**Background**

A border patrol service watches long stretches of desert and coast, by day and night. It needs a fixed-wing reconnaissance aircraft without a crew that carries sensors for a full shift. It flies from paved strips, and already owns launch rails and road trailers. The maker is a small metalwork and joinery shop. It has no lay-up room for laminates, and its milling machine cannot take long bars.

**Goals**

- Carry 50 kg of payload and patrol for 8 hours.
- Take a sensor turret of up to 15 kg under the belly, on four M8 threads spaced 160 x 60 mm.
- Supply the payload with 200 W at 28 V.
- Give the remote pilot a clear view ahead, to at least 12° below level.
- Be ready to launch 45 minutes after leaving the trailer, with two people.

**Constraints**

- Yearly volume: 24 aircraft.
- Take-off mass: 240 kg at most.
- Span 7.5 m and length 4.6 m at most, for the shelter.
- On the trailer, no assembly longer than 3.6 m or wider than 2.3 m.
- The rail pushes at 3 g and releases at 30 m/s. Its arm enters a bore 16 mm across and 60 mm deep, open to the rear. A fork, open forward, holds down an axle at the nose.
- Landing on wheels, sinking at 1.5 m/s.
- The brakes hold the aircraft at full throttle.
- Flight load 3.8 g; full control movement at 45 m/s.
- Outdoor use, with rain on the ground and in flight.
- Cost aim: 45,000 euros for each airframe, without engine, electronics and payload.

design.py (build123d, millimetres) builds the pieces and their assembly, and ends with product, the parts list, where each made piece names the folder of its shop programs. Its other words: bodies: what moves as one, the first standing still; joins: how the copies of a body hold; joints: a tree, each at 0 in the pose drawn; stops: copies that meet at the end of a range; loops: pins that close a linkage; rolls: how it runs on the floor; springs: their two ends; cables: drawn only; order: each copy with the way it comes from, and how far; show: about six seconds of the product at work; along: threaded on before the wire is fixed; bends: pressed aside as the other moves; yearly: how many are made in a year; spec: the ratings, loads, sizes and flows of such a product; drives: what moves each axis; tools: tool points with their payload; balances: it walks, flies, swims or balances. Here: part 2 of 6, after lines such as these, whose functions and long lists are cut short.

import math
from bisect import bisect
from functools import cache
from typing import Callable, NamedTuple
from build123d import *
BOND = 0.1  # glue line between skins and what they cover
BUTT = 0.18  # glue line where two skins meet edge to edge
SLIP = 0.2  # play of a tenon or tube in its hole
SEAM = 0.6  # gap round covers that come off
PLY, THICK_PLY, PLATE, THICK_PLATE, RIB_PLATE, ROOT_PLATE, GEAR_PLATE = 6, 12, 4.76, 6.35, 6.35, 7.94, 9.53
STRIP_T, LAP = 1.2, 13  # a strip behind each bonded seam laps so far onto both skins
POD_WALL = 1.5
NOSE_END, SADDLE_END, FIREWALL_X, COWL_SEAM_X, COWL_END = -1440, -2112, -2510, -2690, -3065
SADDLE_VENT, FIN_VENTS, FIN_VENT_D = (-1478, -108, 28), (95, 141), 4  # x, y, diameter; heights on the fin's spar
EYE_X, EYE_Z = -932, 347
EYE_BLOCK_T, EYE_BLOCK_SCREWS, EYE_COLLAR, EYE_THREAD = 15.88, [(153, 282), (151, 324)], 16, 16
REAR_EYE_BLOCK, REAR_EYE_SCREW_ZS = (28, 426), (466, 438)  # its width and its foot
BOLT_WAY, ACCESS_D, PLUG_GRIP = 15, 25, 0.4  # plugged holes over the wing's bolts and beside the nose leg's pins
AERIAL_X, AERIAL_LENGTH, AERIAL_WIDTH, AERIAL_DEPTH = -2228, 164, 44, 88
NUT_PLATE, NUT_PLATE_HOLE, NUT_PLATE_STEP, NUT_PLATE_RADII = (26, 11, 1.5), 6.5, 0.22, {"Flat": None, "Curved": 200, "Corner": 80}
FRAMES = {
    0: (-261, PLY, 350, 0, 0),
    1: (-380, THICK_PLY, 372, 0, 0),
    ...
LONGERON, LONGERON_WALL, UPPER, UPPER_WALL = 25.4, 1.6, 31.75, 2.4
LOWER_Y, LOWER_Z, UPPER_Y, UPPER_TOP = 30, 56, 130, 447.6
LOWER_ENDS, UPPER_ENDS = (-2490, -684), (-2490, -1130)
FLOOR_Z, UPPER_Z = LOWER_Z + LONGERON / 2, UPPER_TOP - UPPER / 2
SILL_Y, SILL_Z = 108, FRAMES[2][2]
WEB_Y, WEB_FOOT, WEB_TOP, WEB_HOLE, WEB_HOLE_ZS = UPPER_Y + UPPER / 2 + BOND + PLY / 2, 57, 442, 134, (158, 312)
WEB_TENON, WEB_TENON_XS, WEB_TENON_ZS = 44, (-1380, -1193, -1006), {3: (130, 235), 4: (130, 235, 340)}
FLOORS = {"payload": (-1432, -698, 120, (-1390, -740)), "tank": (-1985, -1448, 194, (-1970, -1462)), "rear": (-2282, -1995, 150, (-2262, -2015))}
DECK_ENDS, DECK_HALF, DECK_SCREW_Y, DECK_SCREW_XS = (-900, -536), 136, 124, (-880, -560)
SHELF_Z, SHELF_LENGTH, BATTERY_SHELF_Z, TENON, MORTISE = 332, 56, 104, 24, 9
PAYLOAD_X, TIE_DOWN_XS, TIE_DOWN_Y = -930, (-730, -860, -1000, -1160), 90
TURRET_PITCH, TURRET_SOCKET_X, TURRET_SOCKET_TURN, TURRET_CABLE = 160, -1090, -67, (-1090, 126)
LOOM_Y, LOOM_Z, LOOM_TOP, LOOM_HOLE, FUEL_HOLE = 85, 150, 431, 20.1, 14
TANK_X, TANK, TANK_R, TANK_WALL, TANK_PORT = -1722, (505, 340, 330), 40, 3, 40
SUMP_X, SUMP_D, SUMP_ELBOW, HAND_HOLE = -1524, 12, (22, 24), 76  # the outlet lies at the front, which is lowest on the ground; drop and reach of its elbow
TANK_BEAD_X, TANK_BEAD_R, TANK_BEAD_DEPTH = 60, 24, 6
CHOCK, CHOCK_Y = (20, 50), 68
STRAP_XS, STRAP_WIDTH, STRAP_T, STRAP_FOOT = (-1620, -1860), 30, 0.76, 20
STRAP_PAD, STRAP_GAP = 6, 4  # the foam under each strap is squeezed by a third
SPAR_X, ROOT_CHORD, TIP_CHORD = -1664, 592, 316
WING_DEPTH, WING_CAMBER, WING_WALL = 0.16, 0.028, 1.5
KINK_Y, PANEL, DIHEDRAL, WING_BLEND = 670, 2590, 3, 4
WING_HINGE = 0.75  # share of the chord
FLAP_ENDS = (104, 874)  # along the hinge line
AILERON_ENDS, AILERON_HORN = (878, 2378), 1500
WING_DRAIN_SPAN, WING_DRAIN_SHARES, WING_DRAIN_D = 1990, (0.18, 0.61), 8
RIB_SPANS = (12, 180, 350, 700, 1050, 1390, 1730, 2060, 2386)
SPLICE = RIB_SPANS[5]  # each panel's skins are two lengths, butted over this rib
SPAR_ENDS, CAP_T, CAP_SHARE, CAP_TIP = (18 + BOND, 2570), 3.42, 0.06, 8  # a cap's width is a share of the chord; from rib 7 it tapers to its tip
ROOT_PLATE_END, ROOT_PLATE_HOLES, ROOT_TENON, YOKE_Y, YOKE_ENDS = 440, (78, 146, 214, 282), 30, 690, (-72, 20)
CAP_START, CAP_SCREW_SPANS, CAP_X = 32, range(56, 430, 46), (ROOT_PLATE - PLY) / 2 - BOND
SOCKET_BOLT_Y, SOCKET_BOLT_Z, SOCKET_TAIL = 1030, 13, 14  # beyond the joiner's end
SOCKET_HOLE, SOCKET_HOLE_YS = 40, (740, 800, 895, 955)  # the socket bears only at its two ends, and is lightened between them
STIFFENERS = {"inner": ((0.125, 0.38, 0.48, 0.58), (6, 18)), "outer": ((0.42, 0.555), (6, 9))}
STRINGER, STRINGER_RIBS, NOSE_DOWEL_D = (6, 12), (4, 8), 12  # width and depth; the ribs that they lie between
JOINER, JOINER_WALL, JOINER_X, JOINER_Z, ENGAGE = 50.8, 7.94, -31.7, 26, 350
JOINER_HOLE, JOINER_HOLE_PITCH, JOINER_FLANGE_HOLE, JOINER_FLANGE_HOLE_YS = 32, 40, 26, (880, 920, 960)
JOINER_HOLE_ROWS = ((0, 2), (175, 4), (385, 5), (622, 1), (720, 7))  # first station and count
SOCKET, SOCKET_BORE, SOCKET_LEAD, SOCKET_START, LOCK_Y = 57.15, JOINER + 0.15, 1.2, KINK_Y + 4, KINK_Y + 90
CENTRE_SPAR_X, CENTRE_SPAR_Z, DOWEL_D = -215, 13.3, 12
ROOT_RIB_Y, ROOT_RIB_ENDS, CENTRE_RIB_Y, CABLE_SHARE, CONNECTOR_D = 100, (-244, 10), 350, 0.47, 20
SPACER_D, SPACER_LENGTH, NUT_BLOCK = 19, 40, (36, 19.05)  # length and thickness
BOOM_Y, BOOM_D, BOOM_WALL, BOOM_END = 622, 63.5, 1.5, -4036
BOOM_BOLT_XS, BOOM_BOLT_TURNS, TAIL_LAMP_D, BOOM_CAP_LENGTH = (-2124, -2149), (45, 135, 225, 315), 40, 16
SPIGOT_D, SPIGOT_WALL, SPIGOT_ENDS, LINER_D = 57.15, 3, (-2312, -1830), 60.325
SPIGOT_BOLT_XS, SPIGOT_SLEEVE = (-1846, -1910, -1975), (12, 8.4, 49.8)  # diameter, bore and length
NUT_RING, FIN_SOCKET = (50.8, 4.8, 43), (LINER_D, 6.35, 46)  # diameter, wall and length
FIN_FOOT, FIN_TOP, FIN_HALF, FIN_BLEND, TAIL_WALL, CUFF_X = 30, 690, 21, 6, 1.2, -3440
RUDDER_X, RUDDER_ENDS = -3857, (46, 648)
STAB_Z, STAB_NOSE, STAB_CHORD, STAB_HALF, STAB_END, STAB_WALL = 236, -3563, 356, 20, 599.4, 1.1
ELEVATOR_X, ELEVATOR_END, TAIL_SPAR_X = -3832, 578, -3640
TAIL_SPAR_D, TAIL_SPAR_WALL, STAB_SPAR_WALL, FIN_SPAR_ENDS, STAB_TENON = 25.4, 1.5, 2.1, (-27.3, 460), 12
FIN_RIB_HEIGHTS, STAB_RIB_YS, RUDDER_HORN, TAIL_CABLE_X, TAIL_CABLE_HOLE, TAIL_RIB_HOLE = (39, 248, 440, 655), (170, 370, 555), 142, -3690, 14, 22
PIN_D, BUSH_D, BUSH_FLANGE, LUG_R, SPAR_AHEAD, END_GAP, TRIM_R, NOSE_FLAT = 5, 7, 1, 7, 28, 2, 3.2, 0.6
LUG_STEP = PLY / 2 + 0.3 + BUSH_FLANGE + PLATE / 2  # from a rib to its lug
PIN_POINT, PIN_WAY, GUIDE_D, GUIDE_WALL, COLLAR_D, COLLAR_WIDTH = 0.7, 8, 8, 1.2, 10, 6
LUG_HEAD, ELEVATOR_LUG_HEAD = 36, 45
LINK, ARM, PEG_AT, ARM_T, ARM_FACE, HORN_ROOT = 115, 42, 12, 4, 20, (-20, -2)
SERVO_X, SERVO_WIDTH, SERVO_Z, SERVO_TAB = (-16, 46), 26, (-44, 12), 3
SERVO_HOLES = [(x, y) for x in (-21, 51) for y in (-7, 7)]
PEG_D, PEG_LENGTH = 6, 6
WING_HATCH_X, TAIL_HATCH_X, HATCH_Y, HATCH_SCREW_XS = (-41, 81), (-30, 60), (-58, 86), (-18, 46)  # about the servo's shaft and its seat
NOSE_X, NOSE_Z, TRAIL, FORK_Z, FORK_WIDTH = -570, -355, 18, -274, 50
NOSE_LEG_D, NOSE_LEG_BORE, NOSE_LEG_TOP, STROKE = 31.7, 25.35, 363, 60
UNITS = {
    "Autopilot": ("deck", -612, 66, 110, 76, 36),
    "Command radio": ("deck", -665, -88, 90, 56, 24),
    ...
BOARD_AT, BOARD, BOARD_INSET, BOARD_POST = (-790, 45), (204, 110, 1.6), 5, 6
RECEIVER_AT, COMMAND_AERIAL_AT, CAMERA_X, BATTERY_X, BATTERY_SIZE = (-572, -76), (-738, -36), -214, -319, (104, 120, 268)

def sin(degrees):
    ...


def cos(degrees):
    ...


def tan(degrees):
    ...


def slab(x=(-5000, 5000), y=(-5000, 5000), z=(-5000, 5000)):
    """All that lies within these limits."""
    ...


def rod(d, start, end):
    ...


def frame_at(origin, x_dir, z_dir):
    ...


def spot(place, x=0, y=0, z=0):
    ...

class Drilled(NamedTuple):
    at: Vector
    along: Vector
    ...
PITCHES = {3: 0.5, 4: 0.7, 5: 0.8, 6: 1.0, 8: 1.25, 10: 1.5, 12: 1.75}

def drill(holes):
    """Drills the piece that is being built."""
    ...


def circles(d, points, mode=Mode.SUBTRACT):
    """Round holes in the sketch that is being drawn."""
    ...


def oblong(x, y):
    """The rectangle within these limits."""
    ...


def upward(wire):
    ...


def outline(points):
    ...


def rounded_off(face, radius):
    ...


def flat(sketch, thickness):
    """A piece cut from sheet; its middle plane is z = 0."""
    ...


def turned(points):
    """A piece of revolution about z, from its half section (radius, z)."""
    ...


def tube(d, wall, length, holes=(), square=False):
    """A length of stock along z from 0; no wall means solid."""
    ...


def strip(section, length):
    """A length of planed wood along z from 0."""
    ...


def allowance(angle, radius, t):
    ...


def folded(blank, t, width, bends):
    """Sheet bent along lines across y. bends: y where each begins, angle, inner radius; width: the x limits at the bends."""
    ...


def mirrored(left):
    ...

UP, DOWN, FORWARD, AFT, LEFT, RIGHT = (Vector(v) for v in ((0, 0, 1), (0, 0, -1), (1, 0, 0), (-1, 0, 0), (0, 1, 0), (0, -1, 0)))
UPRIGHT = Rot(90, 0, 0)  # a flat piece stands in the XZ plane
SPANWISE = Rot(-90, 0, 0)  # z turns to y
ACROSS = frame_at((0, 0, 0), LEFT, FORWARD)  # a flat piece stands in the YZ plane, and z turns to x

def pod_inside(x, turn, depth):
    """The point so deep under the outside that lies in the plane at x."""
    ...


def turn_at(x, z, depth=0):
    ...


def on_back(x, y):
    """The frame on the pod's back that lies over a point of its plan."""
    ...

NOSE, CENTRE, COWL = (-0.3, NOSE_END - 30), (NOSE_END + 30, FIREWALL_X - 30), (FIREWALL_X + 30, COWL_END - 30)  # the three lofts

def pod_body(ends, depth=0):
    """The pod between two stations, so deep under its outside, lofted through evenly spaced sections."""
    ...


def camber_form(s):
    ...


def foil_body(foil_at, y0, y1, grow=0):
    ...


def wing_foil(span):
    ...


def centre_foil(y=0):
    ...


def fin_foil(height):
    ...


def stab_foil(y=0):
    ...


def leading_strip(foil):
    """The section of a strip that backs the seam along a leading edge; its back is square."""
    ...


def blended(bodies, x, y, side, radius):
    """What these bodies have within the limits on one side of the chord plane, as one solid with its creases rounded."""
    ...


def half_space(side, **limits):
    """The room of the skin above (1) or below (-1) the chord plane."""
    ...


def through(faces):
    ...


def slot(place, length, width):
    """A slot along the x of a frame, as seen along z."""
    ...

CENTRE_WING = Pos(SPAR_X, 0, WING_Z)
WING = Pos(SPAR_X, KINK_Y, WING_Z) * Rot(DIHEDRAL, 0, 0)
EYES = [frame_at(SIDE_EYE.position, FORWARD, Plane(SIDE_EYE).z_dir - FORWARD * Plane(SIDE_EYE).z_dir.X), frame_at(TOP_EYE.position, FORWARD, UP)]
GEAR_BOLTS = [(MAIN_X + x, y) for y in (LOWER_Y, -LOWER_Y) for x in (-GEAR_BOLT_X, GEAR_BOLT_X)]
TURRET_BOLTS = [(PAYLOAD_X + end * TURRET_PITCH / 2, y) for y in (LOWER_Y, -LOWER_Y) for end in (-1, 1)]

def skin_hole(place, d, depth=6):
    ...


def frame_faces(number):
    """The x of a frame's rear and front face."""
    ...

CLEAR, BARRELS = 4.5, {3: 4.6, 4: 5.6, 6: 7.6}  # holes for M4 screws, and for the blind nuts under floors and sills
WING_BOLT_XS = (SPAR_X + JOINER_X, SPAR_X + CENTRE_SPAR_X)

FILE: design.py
def lower_longeron_holes():
    top = lambda x: Vector(0, LONGERON / 2, x - LOWER_ENDS[0])
    floors = [Drilled(top(x), RIGHT, 2.8, 5) for *_, xs in FLOORS.values() for x in xs]
    return floors + [Drilled(top(x), RIGHT, 9, LONGERON + 4) for x, y in GEAR_BOLTS + TURRET_BOLTS if y > 0]


def make_lower_longeron():
    return tube(LONGERON, LONGERON_WALL, LOWER_ENDS[1] - LOWER_ENDS[0], lower_longeron_holes(), square=True)


def upper_longeron_holes():
    return [Drilled(Vector(0, UPPER / 2, x - UPPER_ENDS[0]), RIGHT, 8.4, 8) for x in WING_BOLT_XS]


def make_upper_longeron():
    return tube(UPPER, UPPER_WALL, UPPER_ENDS[1] - UPPER_ENDS[0], upper_longeron_holes(), square=True)


def make_wing_nut_block():
    """Bonded inside an upper longeron, whose width it fills: the wing's bolt clamps the top wall and hangs the pod on both side walls."""
    with BuildSketch() as block:
        RectangleRounded(NUT_BLOCK[0], UPPER - 2 * UPPER_WALL - 1.5 * SLIP, 2)
        circles(8, [(0, 0)])
    return flat(block.sketch, NUT_BLOCK[1])


def make_hatch_sill():
    """The web that stiffens the edge of the hatch opening and carries the avionics deck."""
    front, rear, knee, web = frame_faces(1)[1], frame_faces(4)[1] + BOND, frame_faces(3)[0] + BOND, WEB_Y + PLY / 2 + BOND
    stations = [front + (rear - front) * k / 16 for k in range(17)]
    wall = [(x, pod_inside(x, turn_at(x, SILL_Z + PLY, POD_WALL + BOND), POD_WALL + BOND).Y) for x in stations]
    with BuildSketch() as sill:
        with BuildLine():
            Spline(*wall)
            Polyline(wall[-1], (rear, web), (knee, web), (knee, SILL_Y + 28), (DECK_ENDS[0], SILL_Y), (DECK_ENDS[1], SILL_Y), (front, SILL_Y - 20), wall[0])
        make_face()
        circles(BARRELS[4], [(x, DECK_SCREW_Y) for x in DECK_SCREW_XS])
    return flat(upward(sill.face().outer_wire()).make_holes(sill.face().inner_wires()), PLY)


def make_bay_web():
    rear, front = frame_faces(4)[1], frame_faces(3)[0]
    with BuildSketch() as web:
        add(outline([(rear, WEB_FOOT), (front, WEB_FOOT), (front, SILL_Z + PLY), (UPPER_ENDS[1], WEB_TOP), (rear, WEB_TOP)]))
        for number, zs in WEB_TENON_ZS.items():
            add([oblong(frame_faces(number), (z - WEB_TENON / 2, z + WEB_TENON / 2)) for z in zs])
        add(oblong((front - 7, front), (EYE_BLOCK_SCREWS[0][1] - 10, EYE_BLOCK_SCREWS[1][1] + 10)), mode=Mode.SUBTRACT)  # clears the eye block's screws
        with Locations(*((x, FLOOR_Z + PLY / 2) for x in WEB_TENON_XS)):
            Rectangle(WEB_TENON + SLIP, PLY + SLIP, mode=Mode.SUBTRACT)
        circles(WEB_HOLE, [(rear + (front - rear) * share, z) for share in (0.27, 0.7) for z in WEB_HOLE_ZS])
    return flat(web.sketch, PLY)


SIDE_EYE_SEAT = EYES[0] * Pos(0, 0, -POD_WALL - 0.5)
EYE_BLOCK = Pos(EYE_X, 0, 0) * ACROSS


def eye_block_holes():
    seat = EYE_BLOCK.inverse() * SIDE_EYE_SEAT
    return [Drilled(seat.position, -Plane(seat).z_dir, 8, EYE_THREAD + 2, True, 3)]


def make_eye_block():
    """Screwed to frame 3; a side lifting eye seats on its edge, through the skin."""
    edge = [tuple(spot(EYE_BLOCK.inverse() * SIDE_EYE_SEAT, 0, v))[:2] for v in (-12, 12)]
    (low_y, low_z), (top_y, top_z) = sorted(edge, key=lambda p: p[1])
    foot, inner = EYE_BLOCK_SCREWS[0][1] - 12, FRAMES[3][3] + 4
    with BuildSketch() as block:
        add(rounded_off(outline([(inner, foot), (inner + 28, foot), (low_y, low_z), (top_y, top_z), (inner, top_z)]), 2))
        circles(6, EYE_BLOCK_SCREWS)
    with BuildPart() as piece:
        extrude(block.sketch, amount=EYE_BLOCK_T / 2, both=True)
        drill(eye_block_holes())
    return piece.part


REAR_EYE_SEAT = EYES[1] * Pos(0, 0, -POD_WALL - 1)


def rear_eye_block_holes():
    return [Drilled(Vector(0, REAR_EYE_SEAT.position.Z, 0), RIGHT, 8, EYE_THREAD + 2, True, 3)]


def rear_eye_block_blank():
    width, foot = REAR_EYE_BLOCK
    with BuildSketch() as block:
        add(rounded_off(oblong((-width / 2, width / 2), (foot, REAR_EYE_SEAT.position.Z)), 2))
        circles(8, [(0, z) for z in REAR_EYE_SCREW_ZS])
    return flat(block.sketch, EYE_BLOCK_T)


def make_rear_eye_block():
    """Screwed to the firewall; its eye carries half of the aircraft, 1.05 kN, which the plywood bears at 5.5 MPa."""
    with BuildPart() as piece:
        add(rear_eye_block_blank())
        drill(rear_eye_block_holes())
    return piece.part


def unit_screws(name):
    """The screws of a box of equipment, about its own middle."""
    return [(end * (UNITS[name][3] / 2 + 7), 0) for end in (1, -1)]


def floor_nuts(floor):
    return [(x + u, y + v) for name, (on, x, y, *_) in UNITS.items() if on == floor for u, v in unit_screws(name)]


def wall_nuts(wall):
    return [(y, z) for z, y in floor_nuts(wall)]


STRAP_SCREWS = [(x, side * (TANK[1] / 2 + 14)) for x in STRAP_XS for side in (1, -1)]
TIE_DOWNS = [(x, side * TIE_DOWN_Y) for x in TIE_DOWN_XS for side in (1, -1)]


def floor_screws(name):
    return [(x, side * LOWER_Y) for x in FLOORS[name][3] for side in (1, -1)]


def pod_floor(name):
    rear, front, half, _ = FLOORS[name]
    with BuildSketch() as floor:
        add(oblong((rear, front), (-half, half)))
        if name == "tank":  # the pod narrows ahead of the wing
            chamfer(floor.vertices().group_by(Axis.X)[-1], 110)
            circles(BARRELS[4], STRAP_SCREWS)
            circles(84, [(TANK_X + u, side * 104) for u in (-130, -20, 90) for side in (1, -1)])
            with Locations((SUMP_X - SUMP_ELBOW[1] / 2, 0)):
                SlotCenterToCenter(SUMP_ELBOW[1], 2 * SUMP_D, mode=Mode.SUBTRACT)
        if name == "payload":  # behind frame 3 it reaches out to the bay's webs
            add(oblong((rear, frame_faces(3)[0]), (PLY / 2 - WEB_Y, WEB_Y - PLY / 2)))
            add([oblong((x - WEB_TENON / 2, x + WEB_TENON / 2), (-WEB_Y - PLY / 2, WEB_Y + PLY / 2)) for x in WEB_TENON_XS])
            circles(BARRELS[6], TIE_DOWNS)
            circles(9, TURRET_BOLTS)
            circles(CONNECTOR_D, [TURRET_CABLE])
            circles(80, [(-1290, side * 90) for side in (1, -1)])
        circles(4, floor_screws(name))
        if name == "rear":
            circles(BARRELS[4], floor_nuts(name))
            circles(20, [(AERIAL_X, 0)])
            with Locations(((rear + front) / 2, 92)):
                SlotOverall(240, 84, mode=Mode.SUBTRACT)
    return flat(floor.sketch, PLY)


def make_payload_floor():
    return pod_floor("payload")


def make_tank_floor():
    return pod_floor("tank")


def make_rear_floor():
    return pod_floor("rear")


BOARD_HOLES = [(u * (BOARD[0] / 2 - BOARD_INSET), v * (BOARD[1] / 2 - BOARD_INSET)) for u in (1, 0, -1) for v in (1, -1)]
DECK_SCREWS = [(x, side * DECK_SCREW_Y) for x in DECK_SCREW_XS for side in (1, -1)]


def make_avionics_deck():
    with BuildSketch() as deck:
        add(oblong(DECK_ENDS, (-DECK_HALF, DECK_HALF)))
        fillet(deck.vertices(), 8)
        circles(CLEAR, DECK_SCREWS)
        circles(NOSE_LEG_D + 8, [(NOSE_X, 0)])  # the nose leg rises through here
        circles(76, [(BOARD_AT[0] + side * BOARD[0] / 4, BOARD_AT[1]) for side in (1, -1)])  # these also cool the board from below
        for carrier, x, y, _, width, _ in UNITS.values():
            if carrier == "deck":
                circles(width - 10, [(x, y)])
        circles(BARRELS[4], floor_nuts("deck"))
        circles(BARRELS[3], [(BOARD_AT[0] + u, BOARD_AT[1] + v) for u, v in BOARD_HOLES])
    return flat(deck.sketch, PLY)


CAMERA_SCREWS = [(-8, 28), (-8, -28)]
BATTERY_SCREWS = [(x, side * (BATTERY_SIZE[1] / 2 + 7)) for x in (-20, 20) for side in (1, -1)]


def make_camera_shelf():
    back = frame_faces(0)[1]
    with BuildSketch() as shelf:
        add(outline([(back, -56), (back + SHELF_LENGTH, -36), (back + SHELF_LENGTH, 36), (back, 56)]))
        add(oblong((back - PLY, back), (-TENON, TENON)))
        circles(BARRELS[4], [(CAMERA_X + u, v) for u, v in CAMERA_SCREWS])
    return flat(shelf.sketch, PLY)


def make_battery_shelf():
    rear, front = frame_faces(1)[1], frame_faces(0)[0]
    with BuildSketch() as shelf:
        add([oblong((rear, front), (-94, 94)), oblong((rear - THICK_PLY, front + PLY), (-TENON, TENON))])
        circles(BARRELS[4], [(BATTERY_X + u, v) for u, v in BATTERY_SCREWS])
    return flat(shelf.sketch, PLY)


def tank_body(wall=0):
    """Hollow beads across every side keep it flat."""
    x, y, z = (size / 2 + TANK_BEAD_R - TANK_BEAD_DEPTH for size in TANK)
    with BuildPart() as body:
        Box(*(size - 2 * wall for size in TANK))
        fillet(body.edges(), TANK_R - wall)
        with GridLocations(2 * TANK_BEAD_X, 2 * y, 2, 2):
            Cylinder(TANK_BEAD_R + wall, 2 * z, mode=Mode.SUBTRACT)
        with GridLocations(2 * x, 0, 2, 1):
            Cylinder(TANK_BEAD_R + wall, 2 * z, mode=Mode.SUBTRACT)
        with Locations(*((u * TANK_BEAD_X, 0, v * z) for u in (1, -1) for v in (1, -1))):
            Cylinder(TANK_BEAD_R + wall, 2 * y, rotation=(90, 0, 0), mode=Mode.SUBTRACT)
    return body.part


def tank_holes():
    """For the fitting, the sump's outlet, and the hand hole through which it is inspected and cleaned once the wing is off."""
    fitting = Drilled(Vector(-TANK[0] / 2, -LOOM_Y, TANK[2] / 2 - 75), FORWARD, TANK_PORT, 6)
    return [fitting, Drilled(Vector(SUMP_X - TANK_X, 0, -TANK[2] / 2), UP, SUMP_D, 8), Drilled(Vector(0, 0, TANK[2] / 2), DOWN, HAND_HOLE, 6)]


def make_fuel_tank():
    """52 litres, under the wing's spar."""
    with BuildPart() as tank:
        add(tank_body())
        add(tank_body(TANK_WALL), mode=Mode.SUBTRACT)
        drill(tank_holes())
    return tank.part


def make_tank_chock():
    with BuildSketch() as chock:
        RectangleRounded(*CHOCK, 2)
    return flat(chock.sketch, THICK_PLY)


def strap_bends():
    """From one foot up, over the tank and down to the other; y = 0 is the first foot's screw."""
    foot_r, y, bends = 2, 0, []
    rise = TANK[2] + STRAP_GAP - TANK_R - foot_r - STRAP_T
    for run, angle, radius in ((14 - foot_r - STRAP_T, 90, foot_r), (rise, -90, TANK_R), (TANK[1] - 2 * TANK_R, -90, TANK_R), (rise, 90, foot_r)):
        bends.append((y + run, angle, radius))
        y += run + allowance(angle, radius, STRAP_T)
    return bends, y + bends[0][0]


def strap_blank():
    far = strap_bends()[1]
    with BuildSketch() as blank:
        add(oblong((-STRAP_WIDTH / 2, STRAP_WIDTH / 2), (14 - STRAP_FOOT - 2, far - 14 + STRAP_FOOT + 2)))
        fillet(blank.vertices(), 3)
        circles(CLEAR, [(0, 0), (0, far)])
    return blank.face()


def make_tank_strap():
    return folded(strap_blank(), STRAP_T, (-STRAP_WIDTH / 2, STRAP_WIDTH / 2), strap_bends()[0])


def make_power_board():
    with BuildSketch() as board:
        RectangleRounded(*BOARD[:2], 3)
        circles(3.2, BOARD_HOLES)
    with BuildPart() as piece:
        extrude(board.sketch, amount=BOARD[2])
    return piece.part


# ================================================================================================ control surfaces
class Surface(NamedTuple):
    """A flap, aileron, rudder or elevator. line: the hinge's frame on its wing, fin or stabilizer, with y along the pin."""

    foil_at: Callable
    line: Location
    ends: tuple
    middle: float  # station of the middle rib; on a linked surface the horn stands there
    horn: float = None  # station of the link
    tilt: float = 0  # its trailing edge hangs so many degrees, with the camber

    def room(self, x, y, side):
        """How far the inside of the fixed skin lies above or below the hinge line."""
        p = spot(self.line, x, y)
        return self.foil_at(p.Y).height(p.X, side) - p.Z

    def radius(self, y):
        return (self.room(0, y, 1) - self.room(0, y, -1)) / 2

    def chord(self, y):
        p = spot(self.line, 0, y)
        foil = self.foil_at(p.Y)
        return p.X - foil.nose + foil.chord

    def wedge(self, y):
        return math.degrees(math.asin(self.radius(y) / self.chord(y)))

    def wire(self, y, grow=0):
        """A round nose about the pin, and two flat flanks."""
        r, c, a = self.radius(y) + grow, self.chord(y), self.wedge(y)
        touch = [Vector(-r * sin(a), side * r * cos(a)) for side in (1, -1)]
        tail = [Vector(-c - grow * sin(a), side * grow * cos(a)) if grow > 0 else Vector(-c - grow / sin(a), 0) for side in (1, -1)]
        edges = [Edge.make_line(tail[0], touch[0]), Edge.make_three_point_arc(touch[0], (r, 0), touch[1]), Edge.make_line(touch[1], tail[1])]
        return Wire(edges + [Edge.make_three_point_arc(tail[1], (-c - grow, 0), tail[0])] if grow > 0 else edges)

    def body(self, grow=0, past=0):
        return Solid.make_loft([Pos(0, y, 0) * UPRIGHT * self.wire(y, grow) for y in (self.ends[0] - past, sum(self.ends) / 2, self.ends[1] + past)])

    def ribs(self):
        return self.ends[0] + PLY / 2, self.middle, self.ends[1] - PLY / 2

    def lugs(self):
        """Station of each hinge lug, and the way to the rib beside it; the pin's collar lies between the last one and its rib."""
        first, middle, last = self.ribs()
        return [(first + LUG_STEP, -1), (middle + LUG_STEP, -1), (last - COLLAR_WIDTH - LUG_STEP, 1)]

    def twins(self):
        """Stations of the ribs on the lugs' other sides."""
        return [y - way * LUG_STEP for y, way in self.lugs()]

    def guides(self):
        """Start and end of the two tubes that lead the pin from lug to lug."""
        first, middle, last = self.twins()
        stop = self.middle - PLY / 2 if self.horn is None else self.horn - PLATE
        return [(start + PLY / 2 + BOND, end - BOND) for start, end in ((first, stop), (middle, last - PLY / 2))]

    def notches(self, side):
        """For the lugs, the key of the collar's screw, and the horn; an aileron's skins serve on both sides."""
        *lugs, last = (y for y, _ in self.lugs())
        cuts = [slot(Pos(24, y), 50, 8) for y in lugs] + [rounded_off(oblong((-5, 49), (last - 4, last + 4 + COLLAR_WIDTH)), TRIM_R)]
        if self.horn is not None and (side < 0 or self.foil_at is wing_foil):
            cuts.append(rounded_off(oblong((HORN_ROOT[0] - 4, 49), (self.horn - PLATE - 1, self.horn + 1)), TRIM_R))
        return cuts

    def servo(self):
        """The servo's frame: ahead of the horn, or else on the hinge line at the inner end."""
        return (Pos(LINK, self.horn - ARM_FACE, 0) if self.horn is not None else Pos(0, self.ends[0] - ARM_FACE, 0)) * SPANWISE

    def arm_slot(self):
        return slot(self.line * Pos(LINK, self.horn - ARM_T / 2, 0), 46, 8)

    def wall(self):
        return {wing_foil: WING_WALL, fin_foil: TAIL_WALL, stab_foil: STAB_WALL}[self.foil_at]

    def hatch(self, inset=0):
        """The opening in the lower skin through which the servo is changed."""
        (rear, front), (inner, outer) = WING_HATCH_X if self.foil_at is wing_foil else TAIL_HATCH_X, HATCH_Y
        corners = ((rear + inset, inner + inset), (front - inset, inner + inset), (front - inset, outer - inset), (rear + inset, outer - inset))
        face = outline([tuple(spot(self.line, LINK + x, self.horn - ARM_FACE + y))[:2] for x, y in corners])
        return face.fillet_2d(6 - inset, face.vertices())

    def hatch_seats(self):
        """Frames on the inside of the skin at both ends of the hatch: x points onto the hatch, z out of the skin."""
        skin, seats = lambda x, y: Vector(x, y, self.room(x, y, -1)), []
        for end, way in zip(HATCH_Y, (1, -1)):
            for x, y in ((LINK + u, self.horn - ARM_FACE + end) for u in HATCH_SCREW_XS):
                along = skin(x, y + way) - skin(x, y)
                seats.append(frame_at(skin(x, y), along, (skin(x + 1, y) - skin(x - 1, y)).cross(along) * -way))
        return seats

    def hatch_screws(self):
        return [seat * Pos(NUT_PLATE_HOLE, 0, self.wall()) for seat in self.hatch_seats()]


def wing_hinge(span):
    p = wing_foil(span).point(WING_HINGE, 0)
    return Vector(p.X, span, p.Y)


def halfway(ends, thickness):
    """The station of a middle rib, or horn, that makes both guides equally long."""
    return (sum(ends) - COLLAR_WIDTH - PLY + thickness) / 2 - LUG_STEP


HINGE_WAY = (wing_hinge(PANEL) - wing_hinge(0)).normalized()
WING_LINE = frame_at(wing_hinge(0), HINGE_WAY.cross(UP), HINGE_WAY.cross(UP).cross(HINGE_WAY))
WING_TILT = math.degrees(math.atan2(WING_CAMBER * camber_form(WING_HINGE), 1 - WING_HINGE))
FLAP = Surface(wing_foil, WING_LINE, FLAP_ENDS, halfway(FLAP_ENDS, PLY), None, WING_TILT)
AILERON = Surface(wing_foil, WING_LINE, AILERON_ENDS, AILERON_HORN - PLY / 2, AILERON_HORN, WING_TILT)
RUDDER = Surface(fin_foil, Pos(RUDDER_X, 0, 0), RUDDER_ENDS, RUDDER_HORN - PLY / 2, RUDDER_HORN)
ELEVATOR_MIDDLE = halfway((-ELEVATOR_END, ELEVATOR_END), PLATE)
ELEVATOR = Surface(stab_foil, Pos(ELEVATOR_X, 0, 0), (-ELEVATOR_END, ELEVATOR_END), ELEVATOR_MIDDLE, ELEVATOR_MIDDLE + PLY / 2)


def cut_out(first, last):
    """The fixed skin's opening for these surfaces; its edge covers half of their noses."""
    ends = (first.ends[0] - END_GAP, last.ends[1] + END_GAP)
    corners = [spot(first.line, x, y) for x, y in ((first.radius(ends[0]) / 2, ends[0]), (last.radius(ends[1]) / 2, ends[1]), (-200, ends[1]), (-200, ends[0]))]
    face = outline([(p.X, p.Y) for p in corners])
    return face.fillet_2d(TRIM_R, face.vertices())


def surface_skin(surface, side):
    """Turned over, the left side's upper skin is the right side's lower one."""
    with BuildPart() as skin:
        add(surface.body(TAIL_WALL))
        add(surface.body(past=5), mode=Mode.SUBTRACT)
        add(half_space(side), mode=Mode.INTERSECT)
        for notch in through(surface.notches(side)):
            add(notch, mode=Mode.SUBTRACT)
    return skin.part


def surface_section(surface, *stations):
    """The face that fits inside the skins at each of these stations; a flat on its nose leaves room for the seam's glue."""
    y = min(stations, key=surface.radius)
    shorter = surface.chord(y) - min(map(surface.chord, stations))
    return (upward(surface.wire(y, -BOND - shorter * sin(surface.wedge(y)) / 2)) & oblong((24 - surface.chord(y), surface.radius(y) - NOSE_FLAT), (-50, 50))).face()


def surface_rib(surface, number):
    """Ribs stand on both sides of each lug, and carry the pin."""
    with BuildSketch() as rib:
        add(surface_section(surface, surface.ribs()[number], surface.twins()[number]))
        circles(PIN_D + 0.1, [(0, 0)])
        if surface is FLAP and number == 0:  # the pegs of the servo's yoke enter here
            circles(PEG_D + 0.1, [(-PEG_AT, 0), (PEG_AT, 0)])
    return flat(rib.sketch, PLY)


def pin_length(surface):
    return surface.ends[1] - surface.ends[0] - 1


def pin_holes():
    """A thread in the outer end takes the rod that draws the pin."""
    return [Drilled(Vector(0, 0, 0), UP, 3, 8, True, 2)]


def hinge_pin(surface):
    """Goes in dry, point first, and is locked by the screw in its collar."""
    with BuildPart() as pin:
        Cylinder(PIN_D / 2, pin_length(surface), align=(Align.CENTER, Align.CENTER, Align.MIN))
        chamfer(pin.edges().filter_by(GeomType.CIRCLE), PIN_POINT)
        drill(pin_holes())
    return pin.part


def pin_guide(surface, number):
    start, end = surface.guides()[number]
    return tube(GUIDE_D, GUIDE_WALL, end - start)


def nose_strip_ends(surface, number):
    start, end = surface.guides()[number]
    return start + 0.2, end - 0.2


def nose_strip(surface, number):
    """Section and length of the strip behind the seam of the round nose, between two lugs; x = 0 is on the seam."""
    start, end = nose_strip_ends(surface, number)
    r = min(surface.radius(start), surface.radius(end)) - BOND
    reach = min(math.degrees(LAP / r), 55)
    half = [(r * cos(reach * share) - r - BOND, r * sin(reach * share)) for share in (0.2, 0.6, 1)]
    return half + [(x, -y) for x, y in half[::-1]], end - start


def edge_strip(surface):
    """Section and length of the wedge between the skins' trailing edges, behind the ribs; x = 0 is on the seam."""
    slope = tan(min(map(surface.wedge, surface.ends)))
    thin = (1 + BOND) / slope
    half = [(x, x * slope - BOND) for x in (thin, min(thin + LAP, 23))]
    return half + [(x, -y) for x, y in half[::-1]], surface.ends[1] - surface.ends[0] - 0.6


def horn(surface):
    """A rib on the pin, bonded to both skins, whose arm stands out through the lower one."""
    x, z, (rear, front), r = -ARM * sin(surface.tilt), -ARM * cos(surface.tilt), HORN_ROOT, surface.radius(surface.horn)
    with BuildSketch() as plate:
        add(surface_section(surface, surface.horn - PLATE / 2))
        add(outline([(rear, 0), (rear, -r), (x - LUG_R, z - 2), (x + LUG_R, z + 2), (front, -r - 4), (front, 0)]))
        with Locations((x, z)):
            Circle(LUG_R + 0.5)
        circles(PIN_D + 0.1, [(0, 0), (x, z)])
    return flat(plate.sketch, PLATE)


FORK_HALF = 17  # the rear spar forks round the flap's servo


def rear_spar(surfaces, ends, tenon=0):
    """The web ahead of the hinge line, with mortises for lugs and servo plates, and tenons so long at its ends; x runs along the hinge."""
    first = surfaces[0]
    stations = [ends[0] + (ends[1] - ends[0]) * k / 4 for k in range(5)]
    edge = lambda side: [(y, first.room(SPAR_AHEAD, y, side) - side * BOND) for y in stations]
    with BuildSketch() as spar:
        add(outline(edge(-1) + edge(1)[::-1]))
        if tenon:
            add(oblong((ends[0] - tenon, ends[1] + tenon), (-STAB_TENON / 2, STAB_TENON / 2)))
        for surface in surfaces:
            with Locations(*((y, 0) for y, _ in surface.lugs())):
                Rectangle(PLATE + SLIP, 2 * LUG_R + SLIP, mode=Mode.SUBTRACT)
            seat = surface.servo().position.Y
            if surface.horn is None:
                add(oblong((ends[0] - 1, seat + ARM_FACE + 2), (-FORK_HALF - SLIP / 2, FORK_HALF + SLIP / 2)), mode=Mode.SUBTRACT)
            else:
                with Locations((seat - PLATE / 2, 0)):
                    Rectangle(PLATE + SLIP, 12 + SLIP, mode=Mode.SUBTRACT)
    return flat(spar.sketch, PLY)


def hinge_lug(surface, number):
    """Its head is a short rib ahead of the spar, bonded to both skins: they take its moment and the link's push at about 1 MPa."""
    back, (y, _) = SPAR_AHEAD + PLY, surface.lugs()[number]
    length, gap = (ELEVATOR_LUG_HEAD, BUTT) if surface is ELEVATOR else (LUG_HEAD, BOND)
    head = between_skins(surface, (back, back + length), (y - PLATE / 2, y + PLATE / 2), gap)
    with BuildSketch() as lug:
        Circle(LUG_R)
        add([oblong((0, back), (-LUG_R, LUG_R)), Pos(surface.servo().position.X, 0) * head])
        circles(BUSH_D, [(0, 0)])
        x = back + length * 0.55
        top, bottom = surface.room(x, y, 1), surface.room(x, y, -1)
        circles(min(round(top - bottom - 16), 22), [(x, (top + bottom) / 2)])
    return flat(lug.sketch, PLATE)


def servo_window():
    """Opens the sketch that is being drawn for a servo."""
    add(oblong((SERVO_X[0] - SLIP, SERVO_X[1] + SLIP), (-SERVO_WIDTH / 2 - SLIP, SERVO_WIDTH / 2 + SLIP)), mode=Mode.SUBTRACT)
    circles(4, SERVO_HOLES)


def symmetric(half):
    """The outline from the points of its upper half."""
    return outline(half + [(x, -y) for x, y in half[::-1]])


def between_skins(surface, xs, ys, gap=BOND):
    """The face that fills the section between these limits of the hinge's frame, with x counted from the servo's shaft."""
    shaft, stations = surface.servo().position.X, [xs[0] + (xs[1] - xs[0]) * k / 6 for k in range(7)]
    upper, lower = ([(x - shaft, side * (min(side * surface.room(x, y, side) for y in ys) - gap)) for x in stations] for side in (1, -1))
    return upward(Wire([Edge.make_spline(upper), Edge.make_line(upper[-1], lower[-1]), Edge.make_spline(lower[::-1]), Edge.make_line(lower[0], upper[0])]))


def servo_plate(surface, gap=BOND):
    """A short rib, tenoned into the rear spar and bonded to both skins, which take the servo's torque."""
    back, seat = SPAR_AHEAD + PLY, surface.servo().position.Y
    with BuildSketch() as plate:
        add([between_skins(surface, (back, LINK + 62), (seat - PLATE, seat), gap), oblong((SPAR_AHEAD - LINK, back - LINK), (-6, 6))])
        servo_window()
        circles(20, [((back - LINK + SERVO_X[0] - 10) / 2, 0)])
    return flat(plate.sketch, PLATE)


def make_aileron_servo_plate():
    return servo_plate(AILERON)

def make_rudder_servo_plate():
    return servo_plate(RUDDER)


def make_elevator_servo_plate():
    return servo_plate(ELEVATOR, BUTT)


def make_flap_servo_plate():
    """Slides into the rear spar's fork; the servo is screwed to it from the wing's root."""
    seat = FLAP.servo().position.Y + SERVO_TAB
    with BuildSketch() as plate:
        add(between_skins(FLAP, (-30, 90), (seat, seat + PLATE)))
        add([oblong((SPAR_AHEAD - SLIP / 2, SPAR_AHEAD + PLY + SLIP / 2), (side * FORK_HALF, side * 60)) for side in (1, -1)], mode=Mode.SUBTRACT)
        servo_window()
    return flat(plate.sketch, PLATE)


def servo_hatch(surface, fairing=()):
    """Flush with the skin. The servo's arm comes out through a slot, or under a fairing with this outside and inside."""
    y = spot(surface.line, 0, surface.horn).Y
    with BuildPart() as hatch:
        add([foil_body(surface.foil_at, y - 120, y + 120, surface.wall()), *fairing[:1]])
        add(foil_body(surface.foil_at, y - 125, y + 125), mode=Mode.SUBTRACT)
        add(Solid.extrude(surface.hatch(SEAM), (0, 0, -100)), mode=Mode.INTERSECT)
        add(list(fairing[1:]) or through([surface.arm_slot()]), mode=Mode.SUBTRACT)
        drill([skin_hole(surface.line * screw, CLEAR) for screw in surface.hatch_screws()])
    return hatch.part


def make_rudder_hatch():
    return servo_hatch(RUDDER)


def make_elevator_hatch():
    return servo_hatch(ELEVATOR)


# ================================================================================================ wing centre section
BOOM_RIB_YS = [BOOM_Y + side * (SPIGOT_D + RIB_PLATE) / 2 for side in (-1, 1)]
CENTRE_SPAR_END = BOOM_RIB_YS[0] - RIB_PLATE / 2 - 0.1
CABLE_AT = tuple(centre_foil().point(CABLE_SHARE, 0))[:2]
CENTRE_NOSE_STRIP = leading_strip(centre_foil())
CENTRE_EDGE_STRIP = [(x, centre_foil().height(x, side) - side * BOND) for side in (1, -1) for x in [ahead - 0.75 * ROOT_CHORD for ahead in (7, 7 + LAP)][::side]]
CENTRE_NOSE_ENDS, CENTRE_EDGE_ENDS = (215, KINK_Y - 1), (205, 580)  # from the pod's side outward
WING_BOLTS = [(x, side * UPPER_Y) for x in (JOINER_X, CENTRE_SPAR_X) for side in (1, -1)]
BOLT_WAYS, BREATHER_SEAT = [on_back(SPAR_X + x, y) for x, y in WING_BOLTS], on_back(*SADDLE_VENT[:2])


def centre_bodies(side, grow):
    """Wing and boom roots; above the chord plane blended, and with the pod's back. grow: 0 inside the skin, its wall outside."""
    reach = KINK_Y + 20
    bodies = [foil_body(centre_foil, -reach - 5 * (not grow), reach + 5 * (not grow), grow)]
    bodies += [rod(BOOM_D + 2 * (grow - WING_WALL), (grow - 60, y, 0), (SADDLE_END - SPAR_X - 20 + grow, y, 0)) for y in (BOOM_Y, -BOOM_Y)]
    if side < 0:
        return bodies
    past = 16 + 2 * (not grow)
    bodies.append(CENTRE_WING.inverse() * pod_body(CENTRE, WING_WALL - grow))
    return [blended(bodies, (SADDLE_END - SPAR_X - past, NOSE_END - SPAR_X + past), (-KINK_Y - past, KINK_Y + past), side, WING_BLEND + WING_WALL - grow)]


def centre_skin_holes(side):
    if side > 0:
        return [skin_hole(CENTRE_WING.inverse() * seat, BOLT_WAY) for seat in BOLT_WAYS] + [skin_hole(CENTRE_WING.inverse() * BREATHER_SEAT, SADDLE_VENT[2], 8)]
    return [Drilled(Vector(x, y, -38), UP, d, 24) for x, y, d in [*((x, y, SPACER_D + 1) for x, y in WING_BOLTS), (CABLE_AT[0], 0, 25)]]


def centre_skin(side):
    with BuildPart() as skin:
        limits = half_space(side, x=(SADDLE_END - SPAR_X, NOSE_END - SEAM / 2 - SPAR_X), y=(-KINK_Y, KINK_Y))
        for body in centre_bodies(side, WING_WALL):
            add(body & limits)
        for body in centre_bodies(side, 0):
            add(body, mode=Mode.SUBTRACT)
        drill(centre_skin_holes(side))
    return skin.part


def make_upper_centre_skin():
    return centre_skin(1)


def make_lower_centre_skin():
    return centre_skin(-1)


def joiner_holes():
    """For the wing's bolts and the lock screws; lightening holes through both webs, and through the flanges where the moment has fallen off."""
    along = lambda y: y + KINK_Y + ENGAGE
    stations = sorted({side * (first + k * JOINER_HOLE_PITCH) for first, count in JOINER_HOLE_ROWS for k in range(count) for side in (1, -1)})
    holes = [Drilled(Vector(0, -JOINER / 2, along(s * UPPER_Y)), LEFT, 8.4, JOINER + 4) for s in (1, -1)]
    holes += [Drilled(Vector(0, JOINER / 2, along(s * LOCK_Y)), RIGHT, 6, JOINER_WALL + 6, True) for s in (1, -1)]
    holes += [Drilled(Vector(0, JOINER / 2, along(s * y)), RIGHT, JOINER_FLANGE_HOLE, JOINER + 2) for y in JOINER_FLANGE_HOLE_YS for s in (1, -1)]
    return holes + [Drilled(Vector(JOINER / 2, 0, along(y)), AFT, JOINER_HOLE, JOINER + 2) for y in stations]


def make_wing_joiner():
    """The centre section's main spar: tube that is cold-drawn within 0.1, as the mill is too short to skim its ends"""
    return tube(JOINER, JOINER_WALL, 2 * (KINK_Y + ENGAGE), joiner_holes(), square=True)


def centre_spar_holes():
    return [Drilled(Vector(0, -LONGERON / 2, CENTRE_SPAR_END + side * UPPER_Y), LEFT, 9, LONGERON + 4) for side in (1, -1)]


def make_centre_rear_spar():
    return tube(LONGERON, LONGERON_WALL, 2 * CENTRE_SPAR_END, centre_spar_holes(), square=True)


def centre_rib(kind):
    """Boom ribs lead the tail's loads into the joiner, and root ribs out of it into the wing's bolts."""
    foil = centre_foil()
    with BuildSketch() as rib:
        add(foil.rib())
        with Locations((JOINER_X, JOINER_Z)):
            Rectangle(JOINER + SLIP, JOINER + SLIP, mode=Mode.SUBTRACT)
        for x, d in ((-93, 40),) + ((-170, 40),) * (kind != "boom") + ((42, 68), (104, 46)) * (kind != "root"):
            circles(d, [(x, foil.height(x, 0))])
        if kind == "root":  # inside the pod it need only reach from bolt to bolt
            add(oblong(ROOT_RIB_ENDS, (-90, 90)), mode=Mode.INTERSECT)
        add(oblong((CENTRE_NOSE_STRIP[0][0] - BOND, 200), (-90, 90)), mode=Mode.SUBTRACT)
        circles(LOOM_HOLE, [CABLE_AT])
        if kind != "boom":
            with Locations((CENTRE_SPAR_X, CENTRE_SPAR_Z)):
                Rectangle(LONGERON + SLIP, LONGERON + SLIP, mode=Mode.SUBTRACT)
            for x, d in ((-270, 38), (-315, 28)) * (kind == "centre"):
                circles(d, [(x, foil.height(x, 0))])
        else:
            circles(DOWEL_D + SLIP, [(CENTRE_SPAR_X, CENTRE_SPAR_Z)])
            circles(8.2, [(x - SPAR_X, 0) for x in SPIGOT_BOLT_XS])
            add(oblong((-600, CENTRE_SPAR_X), (-90, 90)) - foil.rib(gap=1), mode=Mode.SUBTRACT)  # clears the creases beside the boom
    return flat(rib.sketch, PLY if kind == "centre" else RIB_PLATE)


def make_centre_nose_strip():
    return strip(CENTRE_NOSE_STRIP, CENTRE_NOSE_ENDS[1] - CENTRE_NOSE_ENDS[0])


def make_centre_edge_strip():
    return strip(CENTRE_EDGE_STRIP, CENTRE_EDGE_ENDS[1] - CENTRE_EDGE_ENDS[0])


def make_root_rib():
    return centre_rib("root")


def make_centre_rib():
    return centre_rib("centre")


def make_boom_rib():
    return centre_rib("boom")


def boom_bolt_holes(d, start, hole=6.4):
    ways = [Vector(cos(turn), sin(turn), 0) for turn in BOOM_BOLT_TURNS]
    return [Drilled(way * (d / 2) + UP * (x - start), -way, hole, 10, hole in PITCHES) for x in BOOM_BOLT_XS for way in ways]


def spigot_holes():
    across = [Drilled(Vector(SPIGOT_D / 2, 0, x - SPIGOT_ENDS[0]), AFT, 8.2, SPIGOT_D + 4) for x in SPIGOT_BOLT_XS]
    return boom_bolt_holes(SPIGOT_D, SPIGOT_ENDS[0]) + across


def make_boom_spigot():
    """Bolted between two ribs, so that it keeps its temper: 180 MPa under the stabilizer's and the fin's loads together."""
    return tube(SPIGOT_D, SPIGOT_WALL, SPIGOT_ENDS[1] - SPIGOT_ENDS[0], spigot_holes())


NUT_RING_X = (sum(BOOM_BOLT_XS) - NUT_RING[2]) / 2


def nut_ring_holes():
    return boom_bolt_holes(NUT_RING[0], NUT_RING_X, 6)


def make_boom_nut_ring():
    """Bonded inside the spigot; the boom's screws go into it."""
    return tube(*NUT_RING, nut_ring_holes())


def liner_holes():
    return boom_bolt_holes(LINER_D, SPIGOT_ENDS[0])


def liner_bore():
    r, length = (SPIGOT_D + SLIP) / 2, SADDLE_END - 2 - SPIGOT_ENDS[0]
    return [(r + 0.6, length), (r, length - 0.6), (r, 0.6), (r + 0.6, 0)]


def make_boom_liner():
    """Bonded into the boom's raw bore, and bored to slide on the spigot."""
    bore = liner_bore()
    with BuildPart() as liner:
        add(turned([*bore, (LINER_D / 2, 0), (LINER_D / 2, bore[0][1])]))
        drill(liner_holes())
    return liner.part


def connector_disc(bore):
    with BuildSketch() as disc:
        Circle((bore - SLIP) / 2)
        circles(CONNECTOR_D + 0.1, [(0, 0)])
    return flat(disc.sketch, THICK_PLY)


def make_connector_disc():
    return connector_disc(SPIGOT_D - 2 * SPIGOT_WALL)


def make_plug_disc():
    """Holds the boom's plug in line, so that it mates as the boom slides home."""
    return connector_disc(BOOM_D - 2 * BOOM_WALL)


def spacer_section(d, bore, length):
    return [(bore / 2, 0), (d / 2 - 0.4, 0), (d / 2, 0.4), (d / 2, length - 0.4), (d / 2 - 0.4, length), (bore / 2, length)]


def make_bolt_spacer():
    return turned(spacer_section(SPACER_D, 9, SPACER_LENGTH))


# Crush sleeves stand inside the thin box tubes wherever a bolt clamps them.
LONGERON_BORE = LONGERON - 2 * LONGERON_WALL - SLIP


def make_longeron_sleeve():
    return turned(spacer_section(SPACER_D, 9, LONGERON_BORE))


def make_spigot_sleeve():
    return turned(spacer_section(*SPIGOT_SLEEVE))


# ================================================================================================ outer wing panels, drawn on the left
FROM_CENTRE, SOCKET_END = WING.inverse() * CENTRE_WING, SOCKET_BOLT_Y + SOCKET_TAIL
REAR_SPAR_ENDS = [(span - spot(WING_LINE, x).Y) / HINGE_WAY.Y for span, x in ((SPAR_ENDS[0], SPAR_AHEAD + PLY), (RIB_SPANS[-1] - PLY / 2 - 0.1, SPAR_AHEAD))]


def wing_cuts(side, inner):
    return [cut_out(FLAP, AILERON)] + [AILERON.hatch()] * (side < 0 and not inner)


def wing_skin_holes(side, inner):
    """In the lower skins: the lock screw's way in, and two drains."""
    lock = [Drilled(spot(FROM_CENTRE, JOINER_X, LOCK_Y, -32), Plane(FROM_CENTRE).z_dir, 15, 12)]
    points = [wing_foil(WING_DRAIN_SPAN).point(share, -1, WING_WALL + 1) for share in WING_DRAIN_SHARES]
    drains = [Drilled(Vector(p.X, WING_DRAIN_SPAN, p.Y), UP, WING_DRAIN_D, 5) for p in points]
    return (lock if inner else drains) * (side < 0)


@cache
def wing_skin(side, inner):
    with BuildPart() as skin:
        add(foil_body(wing_foil, -5, PANEL, WING_WALL))
        add(foil_body(wing_foil, -10, PANEL + 5), mode=Mode.SUBTRACT)
        add(half_space(side, y=(-10, SPLICE - BUTT / 2) if inner else (SPLICE + BUTT / 2, PANEL + 5)), mode=Mode.INTERSECT)
        if inner:
            add(FROM_CENTRE * slab(y=(0, KINK_Y + SEAM)), mode=Mode.SUBTRACT)
        add(through(wing_cuts(side, inner)), mode=Mode.SUBTRACT)
        drill(wing_skin_holes(side, inner))
    return skin.part


def make_left_inner_upper_wing_skin():
    return wing_skin(1, inner=True)


def make_left_outer_upper_wing_skin():
    return wing_skin(1, inner=False)


def make_left_inner_lower_wing_skin():
    return wing_skin(-1, inner=True)


def make_left_outer_lower_wing_skin():
    return wing_skin(-1, inner=False)


def make_right_inner_upper_wing_skin():
    return mirrored(wing_skin(1, inner=True))


def make_right_outer_upper_wing_skin():
    return mirrored(wing_skin(1, inner=False))


def make_right_inner_lower_wing_skin():
    return mirrored(wing_skin(-1, inner=True))


def make_right_outer_lower_wing_skin():
    return mirrored(wing_skin(-1, inner=False))


def cap_face(span, side):
    """The height of a spar cap's outer face."""
    foil = wing_foil(span)
    return side * (min(side * foil.height(CAP_X + edge * foil.chord * CAP_SHARE / 2, side) for edge in (1, -1)) - BOND)


def web_edge(span, side):
    return cap_face(span, side) - side * (CAP_T + 0.1)


def cap_width(span):
    knee = RIB_SPANS[6]
    width = wing_foil(min(span, knee)).chord * CAP_SHARE
    return width + (CAP_TIP - width) * max(span - knee, 0) / (SPAR_ENDS[1] - knee)


def spar_cap_blank():
    return flat(symmetric([(span, cap_width(span) / 2) for span in (CAP_START, RIB_SPANS[6], SPAR_ENDS[1])]), CAP_T)


def spar_cap_holes():
    return [Drilled(Vector(span, 0, CAP_T / 2), DOWN, 4.3, CAP_T + 3, sink=9) for span in CAP_SCREW_SPANS]


def make_spar_cap():
    """Bonded all along; its nine screws alone bear its ultimate load of 39 kN."""
    with BuildPart() as cap:
        add(spar_cap_blank())
        drill(spar_cap_holes())
    return cap.part


def cap_at(side):
    """In the panel's frame; z points out of the wing."""
    heights = [cap_face(span, side) - side * CAP_T / 2 for span in (0, PANEL)]
    way = Vector(0, PANEL, heights[1] - heights[0])
    return frame_at((CAP_X, 0, heights[0]), way, FORWARD.cross(way) * side)


CAP_SCREWS = [cap_at(side) * Pos(span, 0, CAP_T / 2) for side in (1, -1) for span in CAP_SCREW_SPANS]
ROOT_PLATE_AT = Pos(CAP_X, 0, 0) * ACROSS


def along_socket(y, z):
    """Span and height of a point that lies so far from the aircraft's middle, and so high over the joiner's axis."""
    return tuple(spot(FROM_CENTRE, 0, y, JOINER_Z + z))[1:]


def between_caps(*spans):
    return outline([(span, web_edge(span, side)) for side in (-1, 1) for span in spans[::-side]])


def root_plate_holes():
    seats = [ROOT_PLATE_AT.inverse() * screw * Pos(0, 0, -CAP_T - BOND) for screw in CAP_SCREWS]
    return [Drilled(seat.position, -Plane(seat).z_dir, 4, 10, True, 2.5) for seat in seats]


def root_plate_blank():
    with BuildSketch() as plate:
        add(between_caps(CAP_START, ROOT_PLATE_END))
        add(outline([along_socket(y, side * ROOT_TENON / 2) for side in (-1, 1) for y in (YOKE_Y, YOKE_Y + 30)[::-side]]))
        for span in ROOT_PLATE_HOLES:
            top, bottom = web_edge(span, 1), web_edge(span, -1)
            circles(round(top - bottom - 34), [(span, (top + bottom) / 2)])
        circles(8.2, [along_socket(SOCKET_BOLT_Y, side * SOCKET_BOLT_Z) for side in (1, -1)])
    return flat(plate.sketch, ROOT_PLATE)


def make_spar_root_plate():
    """Takes the socket's couple: 6 kN on its tenon and 8.5 kN on the two bolts at 3.8 g."""
    with BuildPart() as plate:
        add(root_plate_blank())
        drill(root_plate_holes())
    return plate.part


def make_socket_yoke():
    """Stands square on the socket, and closes round it and the root plate's tenon."""
    span = CAP_START - ROOT_PLATE / 2
    with BuildSketch() as yoke:
        add(Pos(0, span * sin(DIHEDRAL)) * wing_foil(span).rib(gap=0.7))
        add(rounded_off(oblong(YOKE_ENDS, (JOINER_Z - SOCKET / 2 - 12, 90)), 8), mode=Mode.INTERSECT)
        with Locations((JOINER_X, JOINER_Z)):
            Rectangle(SOCKET + SLIP, SOCKET + SLIP, mode=Mode.SUBTRACT)
        with Locations((CAP_X, JOINER_Z)):
            Rectangle(ROOT_PLATE + SLIP, ROOT_TENON + SLIP, mode=Mode.SUBTRACT)
    return flat(yoke.sketch, ROOT_PLATE)


def rib_thickness(span):
    return THICK_PLY if span in (RIB_SPANS[0], SPLICE) else PLY


STRINGER_ENDS = [RIB_SPANS[number - 1] + way * (PLY / 2 + 0.3) for number, way in zip(STRINGER_RIBS, (1, -1))]


def make_spar_stringer():
    """Lies in a corner between web and cap, and trebles the width of the caps' bond."""
    with BuildPart() as stringer:
        Box(*STRINGER, STRINGER_ENDS[1] - STRINGER_ENDS[0], align=(Align.CENTER, Align.CENTER, Align.MIN))
    return stringer.part


def nose_dowel_at(span):
    return Vector(wing_foil(span).nose - NOSE_DOWEL_D / 2 - 1.5 * BOND, span, 0.3)


NOSE_DOWEL_ENDS = nose_dowel_at(SPAR_ENDS[0] + 0.3), nose_dowel_at(SPAR_ENDS[1])


def make_nose_dowel():
    """Backs the seam of the skins along the leading edge."""
    return tube(NOSE_DOWEL_D, 0, (NOSE_DOWEL_ENDS[1] - NOSE_DOWEL_ENDS[0]).length)


def make_wing_spar():
    """The shear web, slotted from above for the outer ribs."""
    with BuildSketch() as web:
        add(between_caps(ROOT_PLATE_END + BOND, SPAR_ENDS[1]))
        for span in RIB_SPANS[3:]:
            half = (rib_thickness(span) + SLIP) / 2
            add(oblong((span - half, span + half), (wing_foil(span).height(0, 0) - SLIP / 2, 80)), mode=Mode.SUBTRACT)
    return flat(web.sketch, PLY)


def make_spar_doubler():
    """Splices the root plate to the web, and widens the caps' bond up to the stringers."""
    return flat(between_caps(along_socket(SOCKET_END + 1, SOCKET / 2)[0], RIB_SPANS[3] - PLY / 2 - BOND), THICK_PLY)


def stiffener_spans(kind):
    """From rib 1 to the splice, and from the aileron's servo plate to rib 8."""
    return (SPAR_ENDS[0] + 0.6, SPLICE + THICK_PLY / 2) if kind == "inner" else (AILERON_HORN - ARM_FACE + 10, RIB_SPANS[7] - PLY / 2 - 0.6)


def under_skin(span, share, depth):
    """A frame so deep under the upper skin, in a rib's plane: x runs along the skin, y out through it."""
    foil = wing_foil(span)
    point, out = foil.point(share, 1, -BOND - depth), foil.point(share, 1, 1) - foil.point(share, 1)
    return frame_at(point, (out.Y, -out.X, 0), UP)


def stiffeners_at(kind):
    shares, (_, depth) = STIFFENERS[kind]
    ends = [[Pos(0, span, 0) * UPRIGHT * under_skin(span, share, depth / 2) for span in stiffener_spans(kind)] for share in shares]
    ways = [(start, (end.position - start.position).normalized()) for start, end in ends]
    return [frame_at(start.position, way.cross(Plane(start).y_dir), way) for start, way in ways]


def stiffener_size(kind):
    start, end = stiffener_spans(kind)
    return (*STIFFENERS[kind][1], end - start)


def stiffener(kind):
    with BuildPart() as piece:
        Box(*stiffener_size(kind), align=(Align.CENTER, Align.CENTER, Align.MIN))
    return piece.part


def make_inner_skin_stiffener():
    return stiffener("inner")


def make_outer_skin_stiffener():
    return stiffener("outer")


def stiffener_notches(span):
    """Notches the rib that is being drawn."""
    slant = rib_thickness(span) / 2 * 0.04
    for kind, (shares, (width, depth)) in STIFFENERS.items():
        start, end = stiffener_spans(kind)
        half = width / 2 + SLIP / 2 + slant
        for share in shares * (start < span < end):
            add(under_skin(span, share, depth + slant / 2) * oblong((-half, half), (0, 2 * depth)), mode=Mode.SUBTRACT)


def nose_dowel_slot(span):
    nose, _, level = nose_dowel_at(span)
    with BuildSketch() as way:
        with Locations((nose + NOSE_DOWEL_D, level)):
            SlotCenterToCenter(2 * NOSE_DOWEL_D, NOSE_DOWEL_D + 2 * SLIP + rib_thickness(span) * 0.02)
    return way.face()


def make_nose_rib():
    """Ahead of the root plate, in line with rib 3."""
    span = RIB_SPANS[2]
    foil, cap = wing_foil(span + PLY / 2), CAP_X + cap_width(span - PLY / 2) / 2 + SLIP
    with BuildSketch() as rib:
        add(foil.rib(CAP_X + ROOT_PLATE / 2 + BOND))
        add([nose_dowel_slot(span), *(oblong((0, cap), (web_edge(span + PLY, side), side * 80)) for side in (1, -1))], mode=Mode.SUBTRACT)
        circles(round(foil.half), [(42, foil.height(42, 0))])
        stiffener_notches(span)
    return flat(rib.sketch, PLY)


def wing_rib(number):
    """1 closes the root, 2 and 3 hold the socket, 4 to 9 are slotted over the spar; 1 and 9 run to the trailing edge."""
    span = RIB_SPANS[number - 1]
    thickness = rib_thickness(span)
    foil, inner = wing_foil(span + thickness / 2), span - thickness / 2
    rear = None if number in (1, 9) else wing_hinge(span + thickness / 2).X + (SPAR_AHEAD + PLY) / HINGE_WAY.Y + 0.1
    stiffened = 1 < number <= 6  # its holes lie lower, under the deep notches
    hole = lambda share, size: circles(round(foil.half * (0.6 if stiffened else size)), [tuple(foil.point(share, 0) - Vector(0, 6 * stiffened))[:2]])
    in_rib = lambda x, z: tuple(spot(FROM_CENTRE, x, KINK_Y + (span - z * sin(DIHEDRAL)) / cos(DIHEDRAL), z))[::2]
    with BuildSketch() as rib:
        add(foil.rib(rear))
        if number == 1:  # holds the panel's plug, which mates as the panel slides home
            circles(CONNECTOR_D + BOND + thickness * tan(DIHEDRAL), [in_rib(*CABLE_AT)])
        else:
            hole(CABLE_SHARE, 1)
        if number <= 3:
            with Locations(in_rib(JOINER_X, JOINER_Z)):
                Rectangle(SOCKET + SLIP, SOCKET + SLIP + thickness * tan(DIHEDRAL), mode=Mode.SUBTRACT)
        if number == 1:
            circles(DOWEL_D + SLIP + thickness * tan(DIHEDRAL), [in_rib(CENTRE_SPAR_X, CENTRE_SPAR_Z)])
            with Locations(tuple(spot(WING_LINE, sum(SERVO_X) / 2, span))[::2]):  # the flap's servo comes out through here
                RectangleRounded(SERVO_X[1] - SERVO_X[0] + 24, SERVO_WIDTH + 2, 2, mode=Mode.SUBTRACT)
        if number in (2, 3):
            add(oblong((-ROOT_CHORD * CAP_SHARE / 2 - 1, 200), (-80, 80)), mode=Mode.SUBTRACT)
        else:
            hole(0.12, 0.9)
        if number > 3:
            hole(0.58, 0.7)
            half = (cap_width(inner) + SLIP) / 2
            add([oblong((CAP_X - half, CAP_X + half), (web_edge(span, side), side * 80)) for side in (1, -1)], mode=Mode.SUBTRACT)
            add(oblong((-(PLY + SLIP) / 2, (PLY + SLIP) / 2), (-80, wing_foil(span).height(0, 0) + SLIP / 2)), mode=Mode.SUBTRACT)
            add(nose_dowel_slot(span), mode=Mode.SUBTRACT)
        stiffener_notches(span)
        if STRINGER_RIBS[0] < number < STRINGER_RIBS[1]:
            half = PLY / 2 + STRINGER[0] + SLIP
            add([oblong((-half, half), (web_edge(span, side) - side * (STRINGER[1] + SLIP), side * 80)) for side in (1, -1)], mode=Mode.SUBTRACT)
        if number == 9:  # the aileron's pin goes in through here
            circles(PIN_WAY, [tuple(wing_hinge(span))[::2]])
    return flat(rib.sketch, thickness)


def socket_holes():
    """For the lock screw, for the two bolts, which go in through the rear wall, and lightening holes."""
    bolts = [Drilled(Vector(side * SOCKET / 2, z * SOCKET_BOLT_Z, SOCKET_BOLT_Y - SOCKET_START), AFT * side, d, 9) for side, d in ((1, 8.2), (-1, 15)) for z in (1, -1)]
    light = [Drilled(Vector(SOCKET / 2, 0, y - SOCKET_START), AFT, SOCKET_HOLE, SOCKET + 2) for y in SOCKET_HOLE_YS]
    return [Drilled(Vector(0, SOCKET / 2, LOCK_Y - SOCKET_START), RIGHT, 6.6, 8), *bolts, *light]
